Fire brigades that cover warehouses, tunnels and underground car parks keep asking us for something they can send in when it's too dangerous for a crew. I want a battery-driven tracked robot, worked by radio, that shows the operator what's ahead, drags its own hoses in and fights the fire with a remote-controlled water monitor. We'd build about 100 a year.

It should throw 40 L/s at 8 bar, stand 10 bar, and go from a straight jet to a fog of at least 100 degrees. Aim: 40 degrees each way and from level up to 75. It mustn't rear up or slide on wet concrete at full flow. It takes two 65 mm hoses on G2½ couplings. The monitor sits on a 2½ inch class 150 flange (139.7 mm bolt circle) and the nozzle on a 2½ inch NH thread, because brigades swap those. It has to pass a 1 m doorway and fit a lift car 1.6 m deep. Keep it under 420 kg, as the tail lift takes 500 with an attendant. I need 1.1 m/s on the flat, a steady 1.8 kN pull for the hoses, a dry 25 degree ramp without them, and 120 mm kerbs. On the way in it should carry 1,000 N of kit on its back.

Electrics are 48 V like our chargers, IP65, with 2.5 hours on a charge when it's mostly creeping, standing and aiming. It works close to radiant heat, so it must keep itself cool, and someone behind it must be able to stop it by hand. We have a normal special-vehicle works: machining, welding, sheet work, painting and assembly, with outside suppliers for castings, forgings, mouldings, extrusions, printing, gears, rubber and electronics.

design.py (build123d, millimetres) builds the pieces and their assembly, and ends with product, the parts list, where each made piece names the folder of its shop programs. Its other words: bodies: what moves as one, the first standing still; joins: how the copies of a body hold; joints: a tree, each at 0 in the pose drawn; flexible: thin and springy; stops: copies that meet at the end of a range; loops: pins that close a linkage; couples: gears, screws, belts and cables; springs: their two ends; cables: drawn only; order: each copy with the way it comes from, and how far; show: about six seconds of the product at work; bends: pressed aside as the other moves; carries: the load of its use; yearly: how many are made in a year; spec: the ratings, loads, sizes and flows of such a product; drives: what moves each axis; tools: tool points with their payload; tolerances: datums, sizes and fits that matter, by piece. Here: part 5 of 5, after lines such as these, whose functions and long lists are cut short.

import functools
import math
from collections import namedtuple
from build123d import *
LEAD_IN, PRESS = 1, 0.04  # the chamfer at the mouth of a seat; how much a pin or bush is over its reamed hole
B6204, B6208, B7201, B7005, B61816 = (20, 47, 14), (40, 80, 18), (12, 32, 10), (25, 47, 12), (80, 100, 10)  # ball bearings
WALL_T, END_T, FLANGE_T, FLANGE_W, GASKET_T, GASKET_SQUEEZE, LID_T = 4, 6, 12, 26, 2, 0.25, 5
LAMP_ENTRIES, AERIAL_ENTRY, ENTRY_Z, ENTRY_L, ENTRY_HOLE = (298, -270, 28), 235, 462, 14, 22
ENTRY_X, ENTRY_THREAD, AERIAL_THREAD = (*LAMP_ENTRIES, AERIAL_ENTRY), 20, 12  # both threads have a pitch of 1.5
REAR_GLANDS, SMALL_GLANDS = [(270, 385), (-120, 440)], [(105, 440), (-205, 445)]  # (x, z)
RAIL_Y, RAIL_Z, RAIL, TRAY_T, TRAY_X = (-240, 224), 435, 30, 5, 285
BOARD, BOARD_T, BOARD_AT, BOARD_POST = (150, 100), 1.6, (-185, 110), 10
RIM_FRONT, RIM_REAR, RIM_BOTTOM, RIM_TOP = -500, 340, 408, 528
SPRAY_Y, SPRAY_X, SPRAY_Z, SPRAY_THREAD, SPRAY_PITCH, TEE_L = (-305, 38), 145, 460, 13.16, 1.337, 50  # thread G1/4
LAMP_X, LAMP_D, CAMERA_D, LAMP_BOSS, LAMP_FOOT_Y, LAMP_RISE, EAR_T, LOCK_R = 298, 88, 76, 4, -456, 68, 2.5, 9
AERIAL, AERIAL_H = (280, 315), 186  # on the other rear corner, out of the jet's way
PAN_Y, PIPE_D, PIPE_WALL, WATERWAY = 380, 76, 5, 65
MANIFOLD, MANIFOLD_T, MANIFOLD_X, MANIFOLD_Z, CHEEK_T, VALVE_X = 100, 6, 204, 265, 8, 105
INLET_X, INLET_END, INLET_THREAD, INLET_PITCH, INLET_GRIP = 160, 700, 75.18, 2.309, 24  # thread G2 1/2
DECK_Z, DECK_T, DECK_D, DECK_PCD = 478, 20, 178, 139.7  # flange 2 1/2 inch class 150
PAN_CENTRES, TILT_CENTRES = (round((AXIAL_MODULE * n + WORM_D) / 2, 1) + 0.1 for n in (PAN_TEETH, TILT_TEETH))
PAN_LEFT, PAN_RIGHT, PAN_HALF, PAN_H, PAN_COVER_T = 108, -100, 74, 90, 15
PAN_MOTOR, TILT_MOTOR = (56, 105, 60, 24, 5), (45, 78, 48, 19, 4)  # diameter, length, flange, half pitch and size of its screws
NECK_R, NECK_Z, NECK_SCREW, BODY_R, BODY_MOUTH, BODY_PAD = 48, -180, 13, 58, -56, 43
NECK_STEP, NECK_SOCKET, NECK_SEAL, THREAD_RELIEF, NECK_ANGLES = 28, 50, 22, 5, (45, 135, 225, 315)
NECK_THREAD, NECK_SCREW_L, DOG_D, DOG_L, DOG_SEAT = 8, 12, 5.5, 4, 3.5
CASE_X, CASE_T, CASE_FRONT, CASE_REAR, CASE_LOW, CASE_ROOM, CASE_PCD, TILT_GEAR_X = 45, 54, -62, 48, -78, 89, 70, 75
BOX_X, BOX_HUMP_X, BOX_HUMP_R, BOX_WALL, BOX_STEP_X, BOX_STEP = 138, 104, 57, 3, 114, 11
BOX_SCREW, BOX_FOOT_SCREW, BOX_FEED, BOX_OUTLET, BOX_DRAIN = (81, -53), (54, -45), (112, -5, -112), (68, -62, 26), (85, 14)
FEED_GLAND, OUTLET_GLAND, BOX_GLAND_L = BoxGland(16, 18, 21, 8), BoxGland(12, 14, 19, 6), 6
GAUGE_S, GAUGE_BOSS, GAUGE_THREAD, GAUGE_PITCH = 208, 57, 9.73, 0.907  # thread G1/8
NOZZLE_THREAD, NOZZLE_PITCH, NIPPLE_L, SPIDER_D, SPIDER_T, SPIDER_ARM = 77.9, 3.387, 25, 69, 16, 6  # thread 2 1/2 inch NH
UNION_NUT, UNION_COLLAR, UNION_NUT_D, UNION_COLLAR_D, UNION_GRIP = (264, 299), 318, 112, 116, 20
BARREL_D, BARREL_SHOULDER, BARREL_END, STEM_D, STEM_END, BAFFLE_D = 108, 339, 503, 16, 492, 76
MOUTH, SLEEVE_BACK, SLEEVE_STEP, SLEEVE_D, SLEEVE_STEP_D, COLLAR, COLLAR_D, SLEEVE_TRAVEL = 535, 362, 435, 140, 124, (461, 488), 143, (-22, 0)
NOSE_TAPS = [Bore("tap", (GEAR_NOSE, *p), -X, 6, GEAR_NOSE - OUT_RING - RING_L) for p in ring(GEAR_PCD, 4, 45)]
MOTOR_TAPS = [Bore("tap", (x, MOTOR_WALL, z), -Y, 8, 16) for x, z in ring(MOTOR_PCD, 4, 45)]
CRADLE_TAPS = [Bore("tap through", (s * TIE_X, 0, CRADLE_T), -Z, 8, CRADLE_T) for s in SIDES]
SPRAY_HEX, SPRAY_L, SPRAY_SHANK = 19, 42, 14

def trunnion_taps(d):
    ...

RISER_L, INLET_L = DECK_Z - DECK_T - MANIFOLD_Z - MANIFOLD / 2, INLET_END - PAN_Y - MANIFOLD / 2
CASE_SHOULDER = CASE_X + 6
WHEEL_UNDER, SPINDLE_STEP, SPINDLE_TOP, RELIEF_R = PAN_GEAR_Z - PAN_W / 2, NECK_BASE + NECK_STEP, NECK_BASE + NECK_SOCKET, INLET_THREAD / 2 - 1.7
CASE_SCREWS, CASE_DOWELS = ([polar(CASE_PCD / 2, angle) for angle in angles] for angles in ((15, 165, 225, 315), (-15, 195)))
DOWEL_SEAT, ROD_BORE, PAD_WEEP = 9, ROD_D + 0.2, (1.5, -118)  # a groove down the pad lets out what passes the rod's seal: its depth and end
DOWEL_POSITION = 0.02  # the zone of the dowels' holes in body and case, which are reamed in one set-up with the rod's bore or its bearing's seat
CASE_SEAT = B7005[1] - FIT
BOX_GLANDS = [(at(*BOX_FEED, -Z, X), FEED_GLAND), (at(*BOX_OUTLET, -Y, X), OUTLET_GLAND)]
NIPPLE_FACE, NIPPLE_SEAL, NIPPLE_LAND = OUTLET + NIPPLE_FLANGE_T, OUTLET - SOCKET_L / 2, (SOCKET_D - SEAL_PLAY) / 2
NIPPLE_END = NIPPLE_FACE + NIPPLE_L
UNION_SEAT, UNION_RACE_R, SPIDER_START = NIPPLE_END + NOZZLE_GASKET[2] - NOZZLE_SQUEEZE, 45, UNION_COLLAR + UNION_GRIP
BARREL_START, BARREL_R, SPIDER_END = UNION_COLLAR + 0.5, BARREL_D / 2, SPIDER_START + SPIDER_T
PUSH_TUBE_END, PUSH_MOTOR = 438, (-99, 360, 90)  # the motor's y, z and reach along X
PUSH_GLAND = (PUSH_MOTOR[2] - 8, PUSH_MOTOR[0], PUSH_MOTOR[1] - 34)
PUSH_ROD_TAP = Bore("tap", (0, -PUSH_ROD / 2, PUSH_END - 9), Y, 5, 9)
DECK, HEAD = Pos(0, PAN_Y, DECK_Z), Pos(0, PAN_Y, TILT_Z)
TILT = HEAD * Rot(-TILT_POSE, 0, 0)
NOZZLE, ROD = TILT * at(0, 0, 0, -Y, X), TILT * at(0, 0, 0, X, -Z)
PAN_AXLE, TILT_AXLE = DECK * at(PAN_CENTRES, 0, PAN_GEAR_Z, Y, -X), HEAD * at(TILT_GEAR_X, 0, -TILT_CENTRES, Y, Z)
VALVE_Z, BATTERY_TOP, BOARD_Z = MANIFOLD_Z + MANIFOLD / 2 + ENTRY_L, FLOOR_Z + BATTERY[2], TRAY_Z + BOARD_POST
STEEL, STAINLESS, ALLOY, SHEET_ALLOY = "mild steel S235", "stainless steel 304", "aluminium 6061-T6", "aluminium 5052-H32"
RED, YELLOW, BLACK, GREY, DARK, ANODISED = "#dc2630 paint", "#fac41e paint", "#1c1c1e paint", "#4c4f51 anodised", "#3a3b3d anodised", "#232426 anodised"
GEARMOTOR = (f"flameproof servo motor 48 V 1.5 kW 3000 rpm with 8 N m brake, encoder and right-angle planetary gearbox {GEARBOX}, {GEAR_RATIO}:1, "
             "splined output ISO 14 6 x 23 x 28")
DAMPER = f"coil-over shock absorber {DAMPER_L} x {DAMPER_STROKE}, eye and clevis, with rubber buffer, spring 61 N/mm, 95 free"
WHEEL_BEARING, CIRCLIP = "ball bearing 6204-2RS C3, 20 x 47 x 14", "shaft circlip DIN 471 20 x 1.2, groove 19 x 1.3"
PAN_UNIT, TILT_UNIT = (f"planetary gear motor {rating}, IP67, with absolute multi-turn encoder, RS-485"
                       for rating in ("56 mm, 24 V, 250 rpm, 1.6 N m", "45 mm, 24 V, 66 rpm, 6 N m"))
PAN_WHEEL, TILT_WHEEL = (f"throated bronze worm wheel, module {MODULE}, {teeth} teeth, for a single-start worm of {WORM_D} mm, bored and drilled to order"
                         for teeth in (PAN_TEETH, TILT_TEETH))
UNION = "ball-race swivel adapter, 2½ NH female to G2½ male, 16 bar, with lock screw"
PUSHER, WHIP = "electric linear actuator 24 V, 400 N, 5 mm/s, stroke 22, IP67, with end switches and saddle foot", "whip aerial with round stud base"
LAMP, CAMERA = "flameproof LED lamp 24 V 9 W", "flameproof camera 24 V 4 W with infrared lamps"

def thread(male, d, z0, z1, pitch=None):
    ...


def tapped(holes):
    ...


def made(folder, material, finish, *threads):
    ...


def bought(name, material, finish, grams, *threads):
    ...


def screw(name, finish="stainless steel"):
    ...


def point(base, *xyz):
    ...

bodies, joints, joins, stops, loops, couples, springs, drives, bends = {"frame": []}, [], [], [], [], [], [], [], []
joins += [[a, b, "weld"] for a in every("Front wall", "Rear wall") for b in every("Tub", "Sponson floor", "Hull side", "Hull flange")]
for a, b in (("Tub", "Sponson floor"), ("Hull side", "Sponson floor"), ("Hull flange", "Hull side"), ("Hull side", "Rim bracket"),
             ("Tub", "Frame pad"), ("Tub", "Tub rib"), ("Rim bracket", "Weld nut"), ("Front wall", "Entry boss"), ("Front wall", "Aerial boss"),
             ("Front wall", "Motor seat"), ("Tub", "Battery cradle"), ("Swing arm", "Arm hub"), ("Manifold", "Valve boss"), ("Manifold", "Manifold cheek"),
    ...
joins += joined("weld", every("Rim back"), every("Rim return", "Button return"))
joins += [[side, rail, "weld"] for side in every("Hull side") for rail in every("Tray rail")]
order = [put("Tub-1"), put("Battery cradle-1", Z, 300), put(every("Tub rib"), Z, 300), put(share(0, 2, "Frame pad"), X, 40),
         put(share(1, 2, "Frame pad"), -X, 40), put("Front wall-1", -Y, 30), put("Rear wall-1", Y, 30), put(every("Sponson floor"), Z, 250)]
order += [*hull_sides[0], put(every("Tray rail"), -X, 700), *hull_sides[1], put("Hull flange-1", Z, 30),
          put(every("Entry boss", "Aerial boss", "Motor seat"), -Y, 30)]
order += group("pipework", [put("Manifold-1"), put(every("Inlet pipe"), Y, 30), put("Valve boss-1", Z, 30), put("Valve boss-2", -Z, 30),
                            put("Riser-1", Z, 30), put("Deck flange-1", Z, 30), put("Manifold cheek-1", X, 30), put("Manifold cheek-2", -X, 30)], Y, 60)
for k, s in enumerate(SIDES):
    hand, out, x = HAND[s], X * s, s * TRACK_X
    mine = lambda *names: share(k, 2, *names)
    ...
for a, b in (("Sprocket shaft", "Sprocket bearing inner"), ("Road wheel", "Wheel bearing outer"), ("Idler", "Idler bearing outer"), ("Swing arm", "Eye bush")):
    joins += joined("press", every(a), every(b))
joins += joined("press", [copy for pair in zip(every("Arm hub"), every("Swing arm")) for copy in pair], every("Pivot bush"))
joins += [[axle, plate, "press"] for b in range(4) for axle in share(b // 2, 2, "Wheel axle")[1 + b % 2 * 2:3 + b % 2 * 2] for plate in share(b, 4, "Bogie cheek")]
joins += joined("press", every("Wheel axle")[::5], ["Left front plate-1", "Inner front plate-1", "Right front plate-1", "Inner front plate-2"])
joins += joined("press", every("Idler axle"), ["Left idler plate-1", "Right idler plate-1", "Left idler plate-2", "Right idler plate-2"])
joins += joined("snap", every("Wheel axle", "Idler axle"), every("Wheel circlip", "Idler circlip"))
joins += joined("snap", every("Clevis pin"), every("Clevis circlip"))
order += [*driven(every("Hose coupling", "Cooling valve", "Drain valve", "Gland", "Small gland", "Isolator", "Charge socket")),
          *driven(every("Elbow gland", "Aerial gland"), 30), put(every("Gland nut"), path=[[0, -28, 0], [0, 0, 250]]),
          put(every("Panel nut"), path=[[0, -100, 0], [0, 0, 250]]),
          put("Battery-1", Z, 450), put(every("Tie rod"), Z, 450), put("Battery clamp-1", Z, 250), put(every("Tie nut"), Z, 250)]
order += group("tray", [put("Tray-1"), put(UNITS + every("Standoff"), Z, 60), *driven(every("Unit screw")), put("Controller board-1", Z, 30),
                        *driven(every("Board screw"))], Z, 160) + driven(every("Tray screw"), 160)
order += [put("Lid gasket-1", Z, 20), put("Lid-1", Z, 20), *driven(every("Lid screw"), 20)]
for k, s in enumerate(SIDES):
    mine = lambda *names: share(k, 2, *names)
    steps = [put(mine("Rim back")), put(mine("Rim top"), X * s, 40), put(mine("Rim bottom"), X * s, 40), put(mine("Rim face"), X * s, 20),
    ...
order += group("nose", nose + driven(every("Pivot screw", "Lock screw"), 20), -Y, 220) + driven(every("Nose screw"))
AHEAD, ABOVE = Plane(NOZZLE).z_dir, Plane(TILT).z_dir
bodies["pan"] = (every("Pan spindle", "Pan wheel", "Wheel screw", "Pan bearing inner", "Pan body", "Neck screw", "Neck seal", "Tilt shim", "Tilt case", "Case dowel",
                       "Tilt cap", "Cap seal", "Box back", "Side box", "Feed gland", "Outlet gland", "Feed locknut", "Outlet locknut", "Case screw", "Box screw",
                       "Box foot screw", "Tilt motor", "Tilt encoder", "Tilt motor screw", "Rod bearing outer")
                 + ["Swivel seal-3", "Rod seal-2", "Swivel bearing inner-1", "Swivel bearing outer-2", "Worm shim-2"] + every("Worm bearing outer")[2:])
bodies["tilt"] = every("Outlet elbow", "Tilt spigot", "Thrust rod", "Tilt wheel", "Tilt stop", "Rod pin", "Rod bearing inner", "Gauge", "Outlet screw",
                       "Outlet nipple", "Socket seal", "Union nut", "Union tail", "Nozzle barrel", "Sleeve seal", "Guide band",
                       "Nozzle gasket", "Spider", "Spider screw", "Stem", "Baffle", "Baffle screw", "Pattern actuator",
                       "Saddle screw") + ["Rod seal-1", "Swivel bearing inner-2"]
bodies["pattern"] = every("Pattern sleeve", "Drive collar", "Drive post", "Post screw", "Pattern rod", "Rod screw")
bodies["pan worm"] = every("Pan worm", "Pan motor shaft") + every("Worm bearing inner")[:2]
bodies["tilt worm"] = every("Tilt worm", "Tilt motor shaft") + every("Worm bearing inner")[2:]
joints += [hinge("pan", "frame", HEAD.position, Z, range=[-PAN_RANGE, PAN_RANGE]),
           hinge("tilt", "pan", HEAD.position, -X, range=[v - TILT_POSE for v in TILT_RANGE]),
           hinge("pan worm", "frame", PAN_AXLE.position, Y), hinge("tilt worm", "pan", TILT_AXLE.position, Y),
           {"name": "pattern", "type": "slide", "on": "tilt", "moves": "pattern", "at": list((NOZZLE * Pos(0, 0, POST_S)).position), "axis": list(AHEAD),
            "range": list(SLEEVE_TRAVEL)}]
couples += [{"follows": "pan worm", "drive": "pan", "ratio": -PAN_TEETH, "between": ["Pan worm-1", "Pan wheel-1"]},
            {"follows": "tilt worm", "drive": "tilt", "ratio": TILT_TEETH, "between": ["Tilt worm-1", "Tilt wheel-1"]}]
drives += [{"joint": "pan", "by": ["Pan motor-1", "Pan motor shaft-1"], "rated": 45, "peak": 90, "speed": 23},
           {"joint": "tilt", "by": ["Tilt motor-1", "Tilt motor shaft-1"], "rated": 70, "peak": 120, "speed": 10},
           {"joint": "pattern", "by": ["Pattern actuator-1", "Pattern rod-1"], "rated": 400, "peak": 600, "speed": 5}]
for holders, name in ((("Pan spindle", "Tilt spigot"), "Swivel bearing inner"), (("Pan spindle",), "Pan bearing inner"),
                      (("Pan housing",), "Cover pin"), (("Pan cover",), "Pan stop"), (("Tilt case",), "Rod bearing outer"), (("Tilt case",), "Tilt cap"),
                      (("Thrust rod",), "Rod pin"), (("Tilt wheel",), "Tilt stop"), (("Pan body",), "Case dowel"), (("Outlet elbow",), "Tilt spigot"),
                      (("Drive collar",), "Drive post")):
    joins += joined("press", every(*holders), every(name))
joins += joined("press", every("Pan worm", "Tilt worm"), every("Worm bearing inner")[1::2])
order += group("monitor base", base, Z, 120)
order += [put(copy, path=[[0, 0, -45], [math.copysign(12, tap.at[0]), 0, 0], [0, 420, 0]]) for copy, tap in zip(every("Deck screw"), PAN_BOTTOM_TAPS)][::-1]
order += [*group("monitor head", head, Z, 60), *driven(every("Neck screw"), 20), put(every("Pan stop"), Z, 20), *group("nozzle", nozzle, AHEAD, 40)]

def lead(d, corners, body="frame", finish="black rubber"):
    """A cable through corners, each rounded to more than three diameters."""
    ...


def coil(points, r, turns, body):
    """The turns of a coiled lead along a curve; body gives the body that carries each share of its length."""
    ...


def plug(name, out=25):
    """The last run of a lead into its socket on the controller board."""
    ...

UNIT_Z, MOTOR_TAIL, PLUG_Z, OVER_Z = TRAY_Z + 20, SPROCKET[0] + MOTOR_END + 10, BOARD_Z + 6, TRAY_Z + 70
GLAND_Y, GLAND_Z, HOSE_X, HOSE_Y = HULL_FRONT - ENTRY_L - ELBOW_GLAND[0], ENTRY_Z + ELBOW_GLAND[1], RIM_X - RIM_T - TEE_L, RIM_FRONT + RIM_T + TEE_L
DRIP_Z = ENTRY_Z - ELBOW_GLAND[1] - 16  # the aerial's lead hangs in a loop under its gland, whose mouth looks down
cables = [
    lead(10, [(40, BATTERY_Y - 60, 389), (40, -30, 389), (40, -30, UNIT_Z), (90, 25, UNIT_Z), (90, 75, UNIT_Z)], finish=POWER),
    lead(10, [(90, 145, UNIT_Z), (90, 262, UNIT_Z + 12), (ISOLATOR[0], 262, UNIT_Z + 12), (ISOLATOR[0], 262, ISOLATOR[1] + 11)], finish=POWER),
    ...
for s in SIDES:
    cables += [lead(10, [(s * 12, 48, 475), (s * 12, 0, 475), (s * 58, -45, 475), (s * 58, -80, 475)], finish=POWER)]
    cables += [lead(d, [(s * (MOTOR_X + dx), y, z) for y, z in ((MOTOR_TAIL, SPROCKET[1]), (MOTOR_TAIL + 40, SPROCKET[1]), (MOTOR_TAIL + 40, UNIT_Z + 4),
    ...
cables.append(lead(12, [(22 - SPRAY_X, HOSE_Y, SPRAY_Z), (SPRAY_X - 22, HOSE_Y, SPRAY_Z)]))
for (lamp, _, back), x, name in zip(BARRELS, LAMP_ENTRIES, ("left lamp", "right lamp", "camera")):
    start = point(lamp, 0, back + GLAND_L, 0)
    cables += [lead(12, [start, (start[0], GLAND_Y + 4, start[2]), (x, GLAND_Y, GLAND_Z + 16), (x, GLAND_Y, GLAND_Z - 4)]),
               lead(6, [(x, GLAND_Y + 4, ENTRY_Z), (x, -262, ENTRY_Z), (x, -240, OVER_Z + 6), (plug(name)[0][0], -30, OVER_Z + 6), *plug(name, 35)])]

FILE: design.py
cables += [lead(3, [(AERIAL[0] + 10, AERIAL[1], RIM_TOP + 24), (345, AERIAL[1], RIM_TOP + 24), (345, 270, RIM_TOP - 4), (345, -305, RIM_TOP - 4),
                    (262, -305, RIM_TOP - 4), (262, GLAND_Y, 500), (262, GLAND_Y, DRIP_Z), (AERIAL_ENTRY, GLAND_Y, DRIP_Z),
                    (AERIAL_ENTRY, GLAND_Y, ENTRY_Z), (AERIAL_ENTRY, -160, ENTRY_Z)]),
           lead(8, [point(PAN_AXLE, -PAN_MOTOR[0] / 2, 0, PAN_HALF + PAN_MOTOR[1] - 11), (170, 535, 520), (295, 450, 530), (312, 380, 505),
                    (REAR_GLANDS[0][0], 375, 440), (REAR_GLANDS[0][0], 375, REAR_GLANDS[0][1]), (REAR_GLANDS[0][0], 255, REAR_GLANDS[0][1]),
                    (REAR_GLANDS[0][0], 248, OVER_Z + 8), (-130, 225, OVER_Z + 8), *plug("pan", 30)]),
           lead(6, [(VALVE_X, PAN_Y, VALVE_Z + 78), (VALVE_X, PAN_Y, SMALL_GLANDS[0][1]), (VALVE_X, 255, SMALL_GLANDS[0][1]), (VALVE_X, 240, 490),
                    (-195, 215, 490), *plug("valve")])]
supply = lead(8, [*plug("monitor", 40)[::-1], (REAR_GLANDS[1][0], 225, PLUG_Z), (REAR_GLANDS[1][0], 260, REAR_GLANDS[1][1]),
                  (REAR_GLANDS[1][0], 345, REAR_GLANDS[1][1]), (REAR_GLANDS[1][0], 320, 590), (5, 314, 594)])
supply["through"] += coil([(32, 308, 615), (84, 322, 615), (134, 342, 602), (137, 374, 598), (BOX_FEED[0], PAN_Y + BOX_FEED[1], 608)], 20, 13,
                          lambda u: "frame" if u < 0.6 else "pan")
(feed, _), (outlet, _) = ((HEAD * seat, gland) for seat, gland in BOX_GLANDS)
supply["through"] += lead(8, [point(feed, 0, 0, FEED_GLAND.height + 2), point(feed, 0, 0, -52), point(HEAD, 122, 80, -TILT_CENTRES),
                              point(HEAD, TILT_GEAR_X + TILT_MOTOR[0] / 2, 115, -TILT_CENTRES)], "pan")["through"]
cables.append(lead(3, [point(outlet, 0, 0, -BOX_GLAND_L + 1), *(point(HEAD, *p) for p in (
    (BOX_OUTLET[0], -46.5, BOX_OUTLET[2]), (106, -46.5, BOX_OUTLET[2]), (106, -10, 33), (106, 50, 33), (106, 115, -17), (91, 115, -36)))], "pan"))
pattern = lead(6, [point(outlet, 0, 0, z) for z in (-BOX_GLAND_L, OUTLET_GLAND.height + 2)], "pan")
pattern["through"] += coil([point(TILT, 72, -102, 10), point(TILT, 76, -160, -28), point(TILT, 80, -228, -76), point(TILT, 80, -290, PUSH_MOTOR[0])], 9, 14,
                           lambda u: "tilt")
pattern["through"] += lead(6, [point(NOZZLE * Pos(PUSH_GLAND), 0, 0, z) for z in (-14, 0)], "tilt")["through"]
cables += [supply, pattern]

product = {
    "name": "Tracked firefighting and inspection robot",
    "yearly": 100,
    "pieces": {
        "Tub": made("tub", STEEL, RED),
        "Front wall": made("front_wall", STEEL, RED),
        "Rear wall": made("rear_wall", STEEL, RED),
        "Tub rib": made("tub_rib", STEEL, RED),
        "Sponson floor": made("sponson_floor", STEEL, RED),
        "Hull side": made("hull_side", STEEL, RED),
        "Hull flange": made("hull_flange", STEEL, RED),
        "Lid gasket": made("lid_gasket", "rubber EPDM", "#8c181e rubber"),
        "Lid": made("lid", STEEL, RED),
        "Lid screw": screw("ISO10642 M5x12"),
        "Frame pad": made("frame_pad", STEEL, RED),
        "Entry boss": made("entry_boss", STEEL, RED),
        "Aerial boss": made("aerial_boss", STEEL, RED),
        "Valve boss": made("valve_boss", STAINLESS, RED),
        "Tray rail": made("tray_rail", STEEL, RED),
        "Battery cradle": made("battery_cradle", STEEL, RED, *tapped(CRADLE_TAPS)),
        "Rim bracket": made("rim_bracket", STEEL, RED),
        "Weld nut": bought("weld nut DIN 929 M8", "steel", "steel", 5, thread(False, 8, 0, 6.5)),
        "Manifold": made("manifold", STAINLESS, RED),
        "Manifold cheek": made("manifold_cheek", STAINLESS, RED),
        "Riser": made("riser", STAINLESS, RED),
        "Deck flange": made("deck_flange", STAINLESS, RED),
        "Inlet pipe": made("inlet_pipe", STAINLESS, RED, thread(True, INLET_THREAD, INLET_L - INLET_GRIP, INLET_L, INLET_PITCH)),
        "Hose coupling": bought("fire hose coupling 65 mm, G2½, with non-return flap", "brass", "#cdb488 brass", 1100,
                                thread(False, INLET_THREAD, -INLET_GRIP, 0, INLET_PITCH)),
        "Cooling valve": bought("solenoid water valve 24 V 8 W with strainer, M20 inlet, two compression fittings for 12 mm tube", "brass", "brass", 380,
                                thread(True, 20, 2 - ENTRY_L, 0, 1.5)),
        "Drain valve": bought("automatic drain valve M20 x 1.5, 16 bar, open below 0.5 bar", "brass", "brass", 110,
                              thread(True, 20, 2 - ENTRY_L, 0, 1.5)),
        "Gearbox case": bought(GEARMOTOR, "aluminium", "#c9cacc aluminium", 1700),
        "Gearbox nose": bought(GEARMOTOR, "aluminium", "#c9cacc aluminium", 350, *tapped(NOSE_TAPS)),
        "Gearbox adapter": bought(GEARMOTOR, "aluminium", "#a9aaac aluminium", 1300),
        "Gearbox shaft": bought(GEARMOTOR, "steel", "steel", 1300),
        "Motor case": bought(GEARMOTOR, "aluminium", "#b4b5b7 aluminium", 4200, *tapped(MOTOR_TAPS)),
        "Motor stator": bought(GEARMOTOR, "steel and copper", "copper", 4800),
        "Motor rotor": bought(GEARMOTOR, "steel", "steel", 3600),
        "Motor brake": bought(GEARMOTOR, "steel", "blackened steel", 1500),
        "Motor encoder": bought(GEARMOTOR, "aluminium", "black plastic", 120),
        "Gearbox ring": bought(GEARMOTOR, "steel", "#9a8068 steel", 900),
        "Gearbox flange": made("gearbox_flange", ALLOY, "aluminium"),
        "Gearbox screw": screw("ISO4762 M6x14"),
        "Motor screw": screw("ISO4762 M8x25"),
        "Motor seat": made("motor_seat", STEEL, RED),
        "Motor seal": {"bought": "ORING 175x3", "material": "rubber EPDM"},
        "Flange screw": screw("ISO7380 M8x50"),
        "Track": bought("rubber track 180 x 72 x 40, flame-retardant, with steel cords and cores", "rubber CR", "#38393b rubber", 21000),
        "Side plate": made("side_plate", ALLOY, RED),
        "Inner plate": made("inner_plate", ALLOY, ANODISED),
        "Left front plate": made("left_front_plate", ALLOY, GREY),
        "Right front plate": made("right_front_plate", ALLOY, GREY),
        "Inner front plate": made("inner_front_plate", ALLOY, ANODISED),
        "Left idler plate": made("left_idler_plate", ALLOY, GREY),
        "Right idler plate": made("right_idler_plate", ALLOY, GREY),
        "Frame post": made("frame_post", ALLOY, ANODISED),
        "Tension block": made("tension_block", ALLOY, ANODISED),
        "Jack screw": screw("ISO4017 M12x150"),
        "Jack nut": screw("ISO4032 M12"),
        "Overlay screw": screw("ISO4762 M8x35"),
        "Plate screw": screw("ISO4762 M8x25"),
        "Washer": screw("ISO7089 M8"),
        "Inner overlay screw": screw("ISO4762 M8x35"),
        "Inner plate screw": screw("ISO4762 M8x25"),
        "Frame screw": screw("ISO4762 M12x25"),
        "Frame washer": screw("ISO7089 M12"),
        "Sprocket": made("sprocket", "steel C45", "#2a2b2d zinc steel"),
        "Sprocket shaft": made("sprocket_shaft", "steel C45", "#2a2b2d zinc steel"),
        "Sprocket screw": screw("ISO4762 M10x30"),
        "Bearing housing": made("bearing_housing", ALLOY, ANODISED),
        "Sprocket bearing inner": bought("ball bearing 6208-2RS C3, 40 x 80 x 18", "bearing steel 100Cr6", "steel", 120),
        "Sprocket bearing outer": bought("ball bearing 6208-2RS C3, 40 x 80 x 18", "bearing steel 100Cr6", "steel", 250),
        "Road wheel": made("road_wheel", ALLOY, ANODISED),
        "Wheel axle": made("wheel_axle", "steel C45", "#2a2b2d zinc steel"),
        "Wheel bearing inner": bought(WHEEL_BEARING, "bearing steel 100Cr6", "steel", 35),
        "Wheel bearing outer": bought(WHEEL_BEARING, "bearing steel 100Cr6", "steel", 72),
        "Wheel circlip": bought(CIRCLIP, "spring steel", "blackened spring steel", 1.3),
        "Idler": made("idler", ALLOY, ANODISED),
        "Idler axle": made("idler_axle", "steel C45", "#2a2b2d zinc steel"),
        "Idler bearing inner": bought(WHEEL_BEARING, "bearing steel 100Cr6", "steel", 35),
        "Idler bearing outer": bought(WHEEL_BEARING, "bearing steel 100Cr6", "steel", 72),
        "Idler circlip": bought(CIRCLIP, "spring steel", "blackened spring steel", 1.3),
        "Top roller": made("top_roller", "acetal (POM)", "black plastic"),
        "Roller screw": bought("shoulder screw ISO 7379 16 x 30, M12", "steel", "blackened steel", 95, thread(True, 12, -18, 0)),
        "Roller nut": screw("ISO4035 M12"),
        "Swing arm": made("swing_arm", STEEL, BLACK),
        "Arm hub": made("arm_hub", STEEL, BLACK),
        "Arm pin": made("arm_pin", STAINLESS, "stainless steel"),
        "Pivot pin": made("pivot_pin", STAINLESS, "stainless steel"),
        "Pivot bush": bought("flanged composite bush 20 x 23 x 11, flange 30", "phosphor bronze", "bronze", 12),
        "Pivot boss": made("pivot_boss", ALLOY, ANODISED),
        "Stop pin": screw("ISO2338 10x50"),
        "Damper pin": screw("ISO2338 10x50"),
        "Clevis pin": bought("clevis pin 10 x 35, head 18 x 4, with circlip groove 9.6 x 1.1", "steel C45", "zinc steel", 29),
        "Clevis circlip": bought("shaft circlip DIN 471 10 x 1, groove 9.6 x 1.1", "spring steel", "blackened spring steel", 0.4),
        "Eye bush": bought("plain composite bush 10 x 12 x 15", "phosphor bronze", "bronze", 4),
        "Front damper": bought(DAMPER, "aluminium", "black anodised", 130),
        "Front damper rod": bought(DAMPER, "steel", "blackened steel", 150),
        "Front buffer": bought(DAMPER, "rubber NBR", "black rubber", 3),
        "Front spring": bought(DAMPER, "spring steel", BLACK, 190),
        "Rear damper": bought(DAMPER, "aluminium", "black anodised", 130),
        "Rear damper rod": bought(DAMPER, "steel", "blackened steel", 150),
        "Rear buffer": bought(DAMPER, "rubber NBR", "black rubber", 3),
        "Rear spring": bought(DAMPER, "spring steel", BLACK, 190),
        "Bogie block": made("bogie_block", ALLOY, DARK),
        "Bogie screw": screw("ISO4762 M8x30"),
        "Bogie cheek": made("bogie_cheek", ALLOY, DARK),
        "Cheek screw": screw("ISO4762 M6x20", "blackened steel"),
        "Battery": bought("LiFePO4 battery 48 V 60 Ah, 180 A, 300 A for 10 s, with protection board, thermistor and two handles", "steel", "#24486e paint", 29000),
        "Battery clamp": made("battery_clamp", STEEL, "zinc steel"),
        "Tie rod": screw("ROD M8x245"),
        "Tie nut": screw("ISO7040 M8"),
        "Tray": made("tray", SHEET_ALLOY, "aluminium"),
        "Tray screw": screw("ISO4762 M5x10"),
        "Unit screw": screw("ISO4762 M5x8"),
        "Motor driver": bought("brushless servo driver 48 V, 40 A, 100 A peak, CAN, with brake output", "aluminium", "black anodised", 950),
        "Converter": bought("DC-DC converter 48 V to 24 V, 15 A", "aluminium", "aluminium", 450),
        "Radio": bought("data and video radio 24 V 8 W", "aluminium", "grey paint", 280),
        "Contactor": bought("DC contactor 200 A, 24 V coil, with precharge", "PA6-GF30", "black plastic", 400),
        "Fuse": bought("fuse 160 A 80 V in its holder", "PA6-GF30", "black plastic", 110),
        "Fuse block": bought("fuse block 58 V with a 25 A and a 15 A fuse and a negative bar", "PA6-GF30", "black plastic", 120),
        "Standoff": bought("hexagon standoff M3 x 10, male-female", "brass", "brass", 2, thread(True, 3, -TRAY_T, 0),
                           thread(False, 3, BOARD_POST - 7, BOARD_POST)),
        "Controller board": made("controller_board", "FR4", "green"),
        "Board screw": screw("ISO4762 M3x6"),
        "Gland": bought("flameproof brass cable gland M20 x 1.5, cable 7 to 12 mm", "brass", "nickel-plated", 48, thread(True, 20, -END_T - 5, 0, 1.5)),
        "Small gland": bought("flameproof brass cable gland M20 x 1.5, cable 3 to 8 mm", "brass", "nickel-plated", 48, thread(True, 20, -END_T - 5, 0, 1.5)),
        "Gland nut": bought("locknut M20 x 1.5", "brass", "nickel-plated", 5, thread(False, 20, 0, 4, 1.5)),
        "Elbow gland": bought("flameproof elbow cable gland M20 x 1.5, cable 9 to 14 mm", "brass", "nickel-plated", 95,
                              thread(True, ENTRY_THREAD, -ENTRY_L - END_T, 0, 1.5)),
        "Aerial gland": bought("flameproof elbow cable gland M12 x 1.5, cable 3 to 6.5 mm", "brass", "nickel-plated", 45,
                               thread(True, AERIAL_THREAD, -ENTRY_L - END_T, 0, 1.5)),
        "Stop button": bought("flameproof emergency stop button 22 mm, 40 mm head, twist release, 2 NC, IP66, with potted four-core lead", "PA6", "red plastic", 140,
                              thread(True, 22, -14, 0, 1.5)),
        "Isolator": bought("battery isolator switch 200 A, M22", "PA6", "black plastic", 160, thread(True, 22, -14, 0, 1.5)),
        "Charge socket": bought("charge socket 58 V 20 A with cap, M22", "PA6", "nickel-plated", 70, thread(True, 22, -14, 0, 1.5)),
        "Panel nut": bought("panel nut M22 x 1.5", "brass", "nickel-plated", 6, thread(False, 22, 0, 4, 1.5)),
        "Button nut": bought("panel nut M22 x 1.5", "brass", "nickel-plated", 6, thread(False, 22, 0, 4, 1.5)),
        "Rim face": made("rim_face", STEEL, YELLOW),
        "Rim back": made("rim_back", STEEL, YELLOW),
        "Rim top": made("rim_top", STEEL, YELLOW),
        "Rim bottom": made("rim_bottom", STEEL, YELLOW),
        "Rim return": made("rim_return", STEEL, YELLOW),
        "Button return": made("button_return", STEEL, YELLOW),
        "Lashing eye": made("lashing_eye", STEEL, YELLOW),
        "Nose": made("nose", STEEL, YELLOW),
        "Nose end": made("nose_end", STEEL, YELLOW),
        "Rim screw": screw("ISO4762 M8x16"),
        "Nose screw": screw("ISO4762 M8x12"),
        "Spray nozzle": made("spray_nozzle", STAINLESS, "stainless steel", thread(True, SPRAY_THREAD, -SPRAY_SHANK, -3, SPRAY_PITCH)),
        "Spray tee": bought("compression tee for 12 mm tube with long G1/4 branch", "brass", "brass", 90,
                            thread(False, SPRAY_THREAD, 0, SPRAY_SHANK, SPRAY_PITCH)),
        "Lamp bracket": made("lamp_bracket", STAINLESS, "stainless steel"),
        "Camera bracket": made("camera_bracket", STAINLESS, "stainless steel"),
        "Foot screw": screw("ISO4762 M5x12"),
        "Foot nut": screw("ISO7040 M5"),
        "Lamp housing": bought(LAMP, "stainless steel 304", "#d4d4d6 stainless steel", 1300, *tapped(trunnion_taps(LAMP_D))),
        "Lamp window": bought(LAMP, "glass", "clear", 55),
        "Lamp module": bought(LAMP, "aluminium", "#22282a plastic", 120),
        "Camera housing": bought(CAMERA, "stainless steel 304", "#d4d4d6 stainless steel", 1100, *tapped(trunnion_taps(CAMERA_D))),
        "Camera window": bought(CAMERA, "glass", "clear", 55),
        "Camera module": bought(CAMERA, "aluminium", "#22282a plastic", 120),
        "Lamp reflector": bought(LAMP, "PC", "chrome", 4),
        "Lamp gland": bought(LAMP, "brass", "#d8d2b4 nickel-plated", 110),
        "Camera gland": bought(CAMERA, "brass", "#d8d2b4 nickel-plated", 110),
        "Pivot screw": screw("ISO4762 M6x10"),
        "Lock screw": screw("ISO4762 M4x10"),
        "Aerial base": bought(WHIP, "steel", "chrome", 90, thread(True, 6, -12, 0)),
        "Aerial whip": bought(WHIP, "steel", "black plastic", 25),
        "Aerial nut": screw("ISO7040 M6"),
        "Pan housing": made("pan_housing", ALLOY, RED),
        "Pan spindle": made("pan_spindle", STAINLESS, "stainless steel", thread(True, INLET_THREAD, SPINDLE_STEP + THREAD_RELIEF, SPINDLE_TOP, INLET_PITCH)),
        "Pan cover": made("pan_cover", ALLOY, ANODISED),
        "Pan wheel": bought(PAN_WHEEL, "phosphor bronze", "bronze", 1000),
        "Deck screw": screw("ISO4017 M16x40"),
        "Cover screw": screw("ISO4762 M6x25"),
        "Cover pin": screw("ISO2338 4x45", "blackened steel"),
        "Pan stop": screw("ISO2338 10x22"),
        "Wheel screw": screw("ISO4762 M5x25"),
        "Deck seal": {"bought": "ORING 81x3", "material": "rubber EPDM"},
        "Swivel seal": {"bought": "ORING 80x3", "material": "rubber EPDM"},
        "Swivel bearing inner": bought("stainless ball bearing 61816-2RS, 80 x 100 x 10", "stainless steel 440C", "steel", 60),
        "Swivel bearing outer": bought("stainless ball bearing 61816-2RS, 80 x 100 x 10", "stainless steel 440C", "steel", 95),
        "Pan bearing inner": bought("stainless angular contact ball bearing 71816-2RS, 80 x 100 x 10", "stainless steel 440C", "steel", 60),
        "Pan bearing outer": bought("stainless angular contact ball bearing 71816-2RS, 80 x 100 x 10", "stainless steel 440C", "steel", 95),
        "Pan worm": made("pan_worm", "alloy steel 42CrMo4", "steel"),
        "Tilt worm": made("tilt_worm", "alloy steel 42CrMo4", "steel"),
        "Worm bearing inner": bought("angular contact ball bearing 7201-2RS, 12 x 32 x 10", "bearing steel 100Cr6", "steel", 12),
        "Worm bearing outer": bought("angular contact ball bearing 7201-2RS, 12 x 32 x 10", "bearing steel 100Cr6", "steel", 25),
        "Worm shim": bought("shim DIN 988 22 x 32 x 0.5", "steel", "steel", 1.7),
        "Pan motor": bought(PAN_UNIT, "steel", "#c8182a paint", 1100),
        "Pan encoder": bought(PAN_UNIT, "PA6", "black plastic", 70),
        "Pan motor shaft": bought(PAN_UNIT, "steel C45", "steel", 25),
        "Pan motor screw": screw("ISO4762 M5x12"),
        "Tilt motor": bought(TILT_UNIT, "steel", "steel", 620),
        "Tilt encoder": bought(TILT_UNIT, "PA6", "black plastic", 35),
        "Tilt motor shaft": bought(TILT_UNIT, "steel C45", "steel", 25),
        "Tilt motor screw": screw("ISO4762 M4x10"),
        "Pan body": made("pan_body", "aluminium A356", "#c8182a paint", thread(False, INLET_THREAD, NECK_Z + NECK_STEP, NECK_Z + NECK_SOCKET + 2, INLET_PITCH)),
        "Tilt case": made("tilt_case", ALLOY, ANODISED),
        "Tilt cap": made("tilt_cap", ALLOY, ANODISED),
        "Cap seal": {"bought": "ORING 84x3", "material": "rubber NBR"},
        "Side box": made("side_box", "PA12", "#202226 plastic"),
        "Box back": made("box_back", SHEET_ALLOY, ANODISED),
        "Neck screw": bought("socket cap screw M8 x 12 with dog point 5.5 x 4, A4", "stainless steel 316", "stainless steel", 10,
                             thread(True, NECK_THREAD, DOG_L - NECK_SCREW_L, 0)),
        "Neck seal": {"bought": "ORING 79x3", "material": "rubber EPDM"},
        "Pan shim": bought("laminated bearing shim 90 x 100 x 1, peeled in steps of 0.05 to about 0.5", "stainless steel 304", "stainless steel", 6),
        "Tilt shim": bought("laminated bearing shim 90 x 100 x 2, peeled in steps of 0.05 to about 1", "stainless steel 304", "stainless steel", 12),
        "Case screw": screw("ISO4762 M6x20"),
        "Case dowel": screw("ISO2338 6x20"),
        "Feed gland": bought("brass cable gland M16 x 1.5, cable 5 to 9 mm, IP68", "brass", "#2a2b2d nickel-plated", 26,
                             thread(True, FEED_GLAND.thread, -BOX_GLAND_L, 0, 1.5)),
        "Outlet gland": bought("brass cable gland M12 x 1.5, cable 3 to 6.5 mm, IP68", "brass", "#2a2b2d nickel-plated", 14,
                               thread(True, OUTLET_GLAND.thread, -BOX_GLAND_L, 0, 1.5)),
        "Feed locknut": bought("locknut M16 x 1.5", "brass", "nickel-plated", 3, thread(False, FEED_GLAND.thread, 0, BOX_GLAND_L - BOX_WALL, 1.5)),
        "Outlet locknut": bought("locknut M12 x 1.5", "brass", "nickel-plated", 2, thread(False, OUTLET_GLAND.thread, 0, BOX_GLAND_L - BOX_WALL, 1.5)),
        "Box screw": screw("ISO4762 M5x20"),
        "Box foot screw": screw("ISO4762 M5x40"),
        "Thrust rod": made("thrust_rod", STAINLESS, "stainless steel"),
        "Tilt spigot": made("tilt_spigot", STAINLESS, "stainless steel"),
        "Tilt wheel": bought(TILT_WHEEL, "phosphor bronze", "bronze", 1040),
        "Tilt stop": screw("ISO2338 10x22"),
        "Rod seal": {"bought": "ORING 25x2", "material": "rubber EPDM"},
        "Rod pin": bought("grooved pin ISO 8740 10 x 40, A2", "stainless steel 304", "stainless steel", 24),
        "Rod bearing inner": bought("stainless angular contact ball bearing 7005-2RS, 25 x 47 x 12", "stainless steel 440C", "steel", 28),
        "Rod bearing outer": bought("stainless angular contact ball bearing 7005-2RS, 25 x 47 x 12", "stainless steel 440C", "steel", 50),
        "Outlet elbow": made("outlet_elbow", "aluminium A356", "#c8182a paint"),
        "Gauge": bought("liquid-filled stainless manometer, 42 mm case, 1.6 MPa, rear stud G1/8", "stainless steel 304", "stainless steel", 75,
                        thread(True, GAUGE_THREAD, -8, 0, GAUGE_PITCH)),
        "Outlet screw": screw("ISO10642 M5x20"),
        "Outlet nipple": made("outlet_nipple", ALLOY, ANODISED, thread(True, NOZZLE_THREAD, NIPPLE_FACE + 6, NIPPLE_END, NOZZLE_PITCH)),
        "Union nut": bought(UNION, "aluminium", ANODISED, 430, thread(False, NOZZLE_THREAD, UNION_NUT[0], NIPPLE_END, NOZZLE_PITCH)),
        "Union tail": bought(UNION, "aluminium", ANODISED, 480, thread(True, INLET_THREAD, UNION_COLLAR + THREAD_RELIEF, SPIDER_START, INLET_PITCH)),
        "Nozzle barrel": made("nozzle_barrel", ALLOY, ANODISED, thread(False, INLET_THREAD, BARREL_START, SPIDER_START + 2, INLET_PITCH)),
        "Stem": made("stem", STAINLESS, "stainless steel"),
        "Baffle": made("baffle", ALLOY, ANODISED),
        "Pattern sleeve": made("pattern_sleeve", ALLOY, ANODISED),
        "Drive collar": made("drive_collar", ALLOY, "#f0f0f0 anodised"),
        "Pattern actuator": bought(PUSHER, "aluminium", "#2a2b2d paint", 750),
        "Socket seal": {"bought": "ORING 79x3", "material": "rubber EPDM"},
        "Sleeve seal": {"bought": "ORING 94x3", "material": "rubber EPDM"},
        "Guide band": {**bought("bronze-filled PTFE guide strip 9.7 x 1.5, scarf cut for a 100 bore", "PTFE", "#6b5a3e plastic", 14), "flexible": True},
        "Spider": made("spider", STAINLESS, "stainless steel"),
        "Nozzle gasket": bought("fire hose swivel gasket 65 x 76 x 3", "rubber EPDM", "black rubber", 5),
        "Spider screw": screw("ISO4762 M8x30"),
        "Baffle screw": screw("ISO4762 M8x45"),
        "Drive post": made("drive_post", ALLOY, ANODISED),
        "Post screw": screw("ISO4026 M6x8"),
        "Pattern rod": bought(PUSHER, "stainless steel 304", "#2a2b2d paint", 120, *tapped([PUSH_ROD_TAP])),
        "Rod screw": screw("ISO4762 M5x8"),
        "Saddle screw": screw("ISO4762 M5x14"),
    },
    "bodies": bodies, "joins": joins, "joints": joints, "stops": stops, "loops": loops, "couples": couples, "springs": springs, "bends": bends, "drives": drives,
    "cables": cables, "order": order,

    "tolerances": {name: {"datums": [[face, 0, CASE_PCD / 2], [inside, seat / 2, 0]],
                          "features": [{"at": [inside, *p], "size": "H7", "position": DOWEL_POSITION} for p in CASE_DOWELS]}
                   for name, face, inside, seat in (("Pan body", BODY_PAD, BODY_PAD - 2 * LEAD_IN, ROD_BORE),
                                                    ("Tilt case", CASE_X, CASE_SHOULDER + B7005[2] / 2, CASE_SEAT))},
    "tools": [{"on": "Nozzle barrel-1", "at": list(point(NOZZLE, 0, 0, BARREL_END)), "payload_kg": 2}],  # the water that stands in the outlet
    "show": [{"light": True, "seconds": 0.3}, {"move": {"left sprocket": 360, "right sprocket": 360}, "seconds": 1.2},
             {"move": {"left sprocket": 200, "right sprocket": 520}, "seconds": 0.8},
             {"move": {"tilt": 45, "pan": -35}, "seconds": 1.3}, {"move": {"pan": 35, "pattern": SLEEVE_TRAVEL[0]}, "seconds": 1.6},
             {"move": {"pan": 0, "tilt": 0, "pattern": 0}, "seconds": 1.3}],
    "carries": [{"on": ["Lid-1"], "newtons": 1000}],
    "spec": {"grams": 330000,
             "volts": 48, "ip": 65, "run_hours": 2.5, "mates": [["Deck flange-1", f"PCD {DECK_PCD}"]],
             "loads": [{"on": "Nozzle barrel-1", "newtons": 1600, "way": list(-AHEAD)}, {"in": "Manifold-1", "bar": 10}, {"in": "Outlet elbow-1", "bar": 10}],
             "flows": [{"of": "water", "bar": 8, "in": [INLET_X, INLET_END - 10, MANIFOLD_Z],
                        "out": list(point(NOZZLE, 0, BAFFLE_D / 2 + 1, BARREL_END - 2))}]},
}
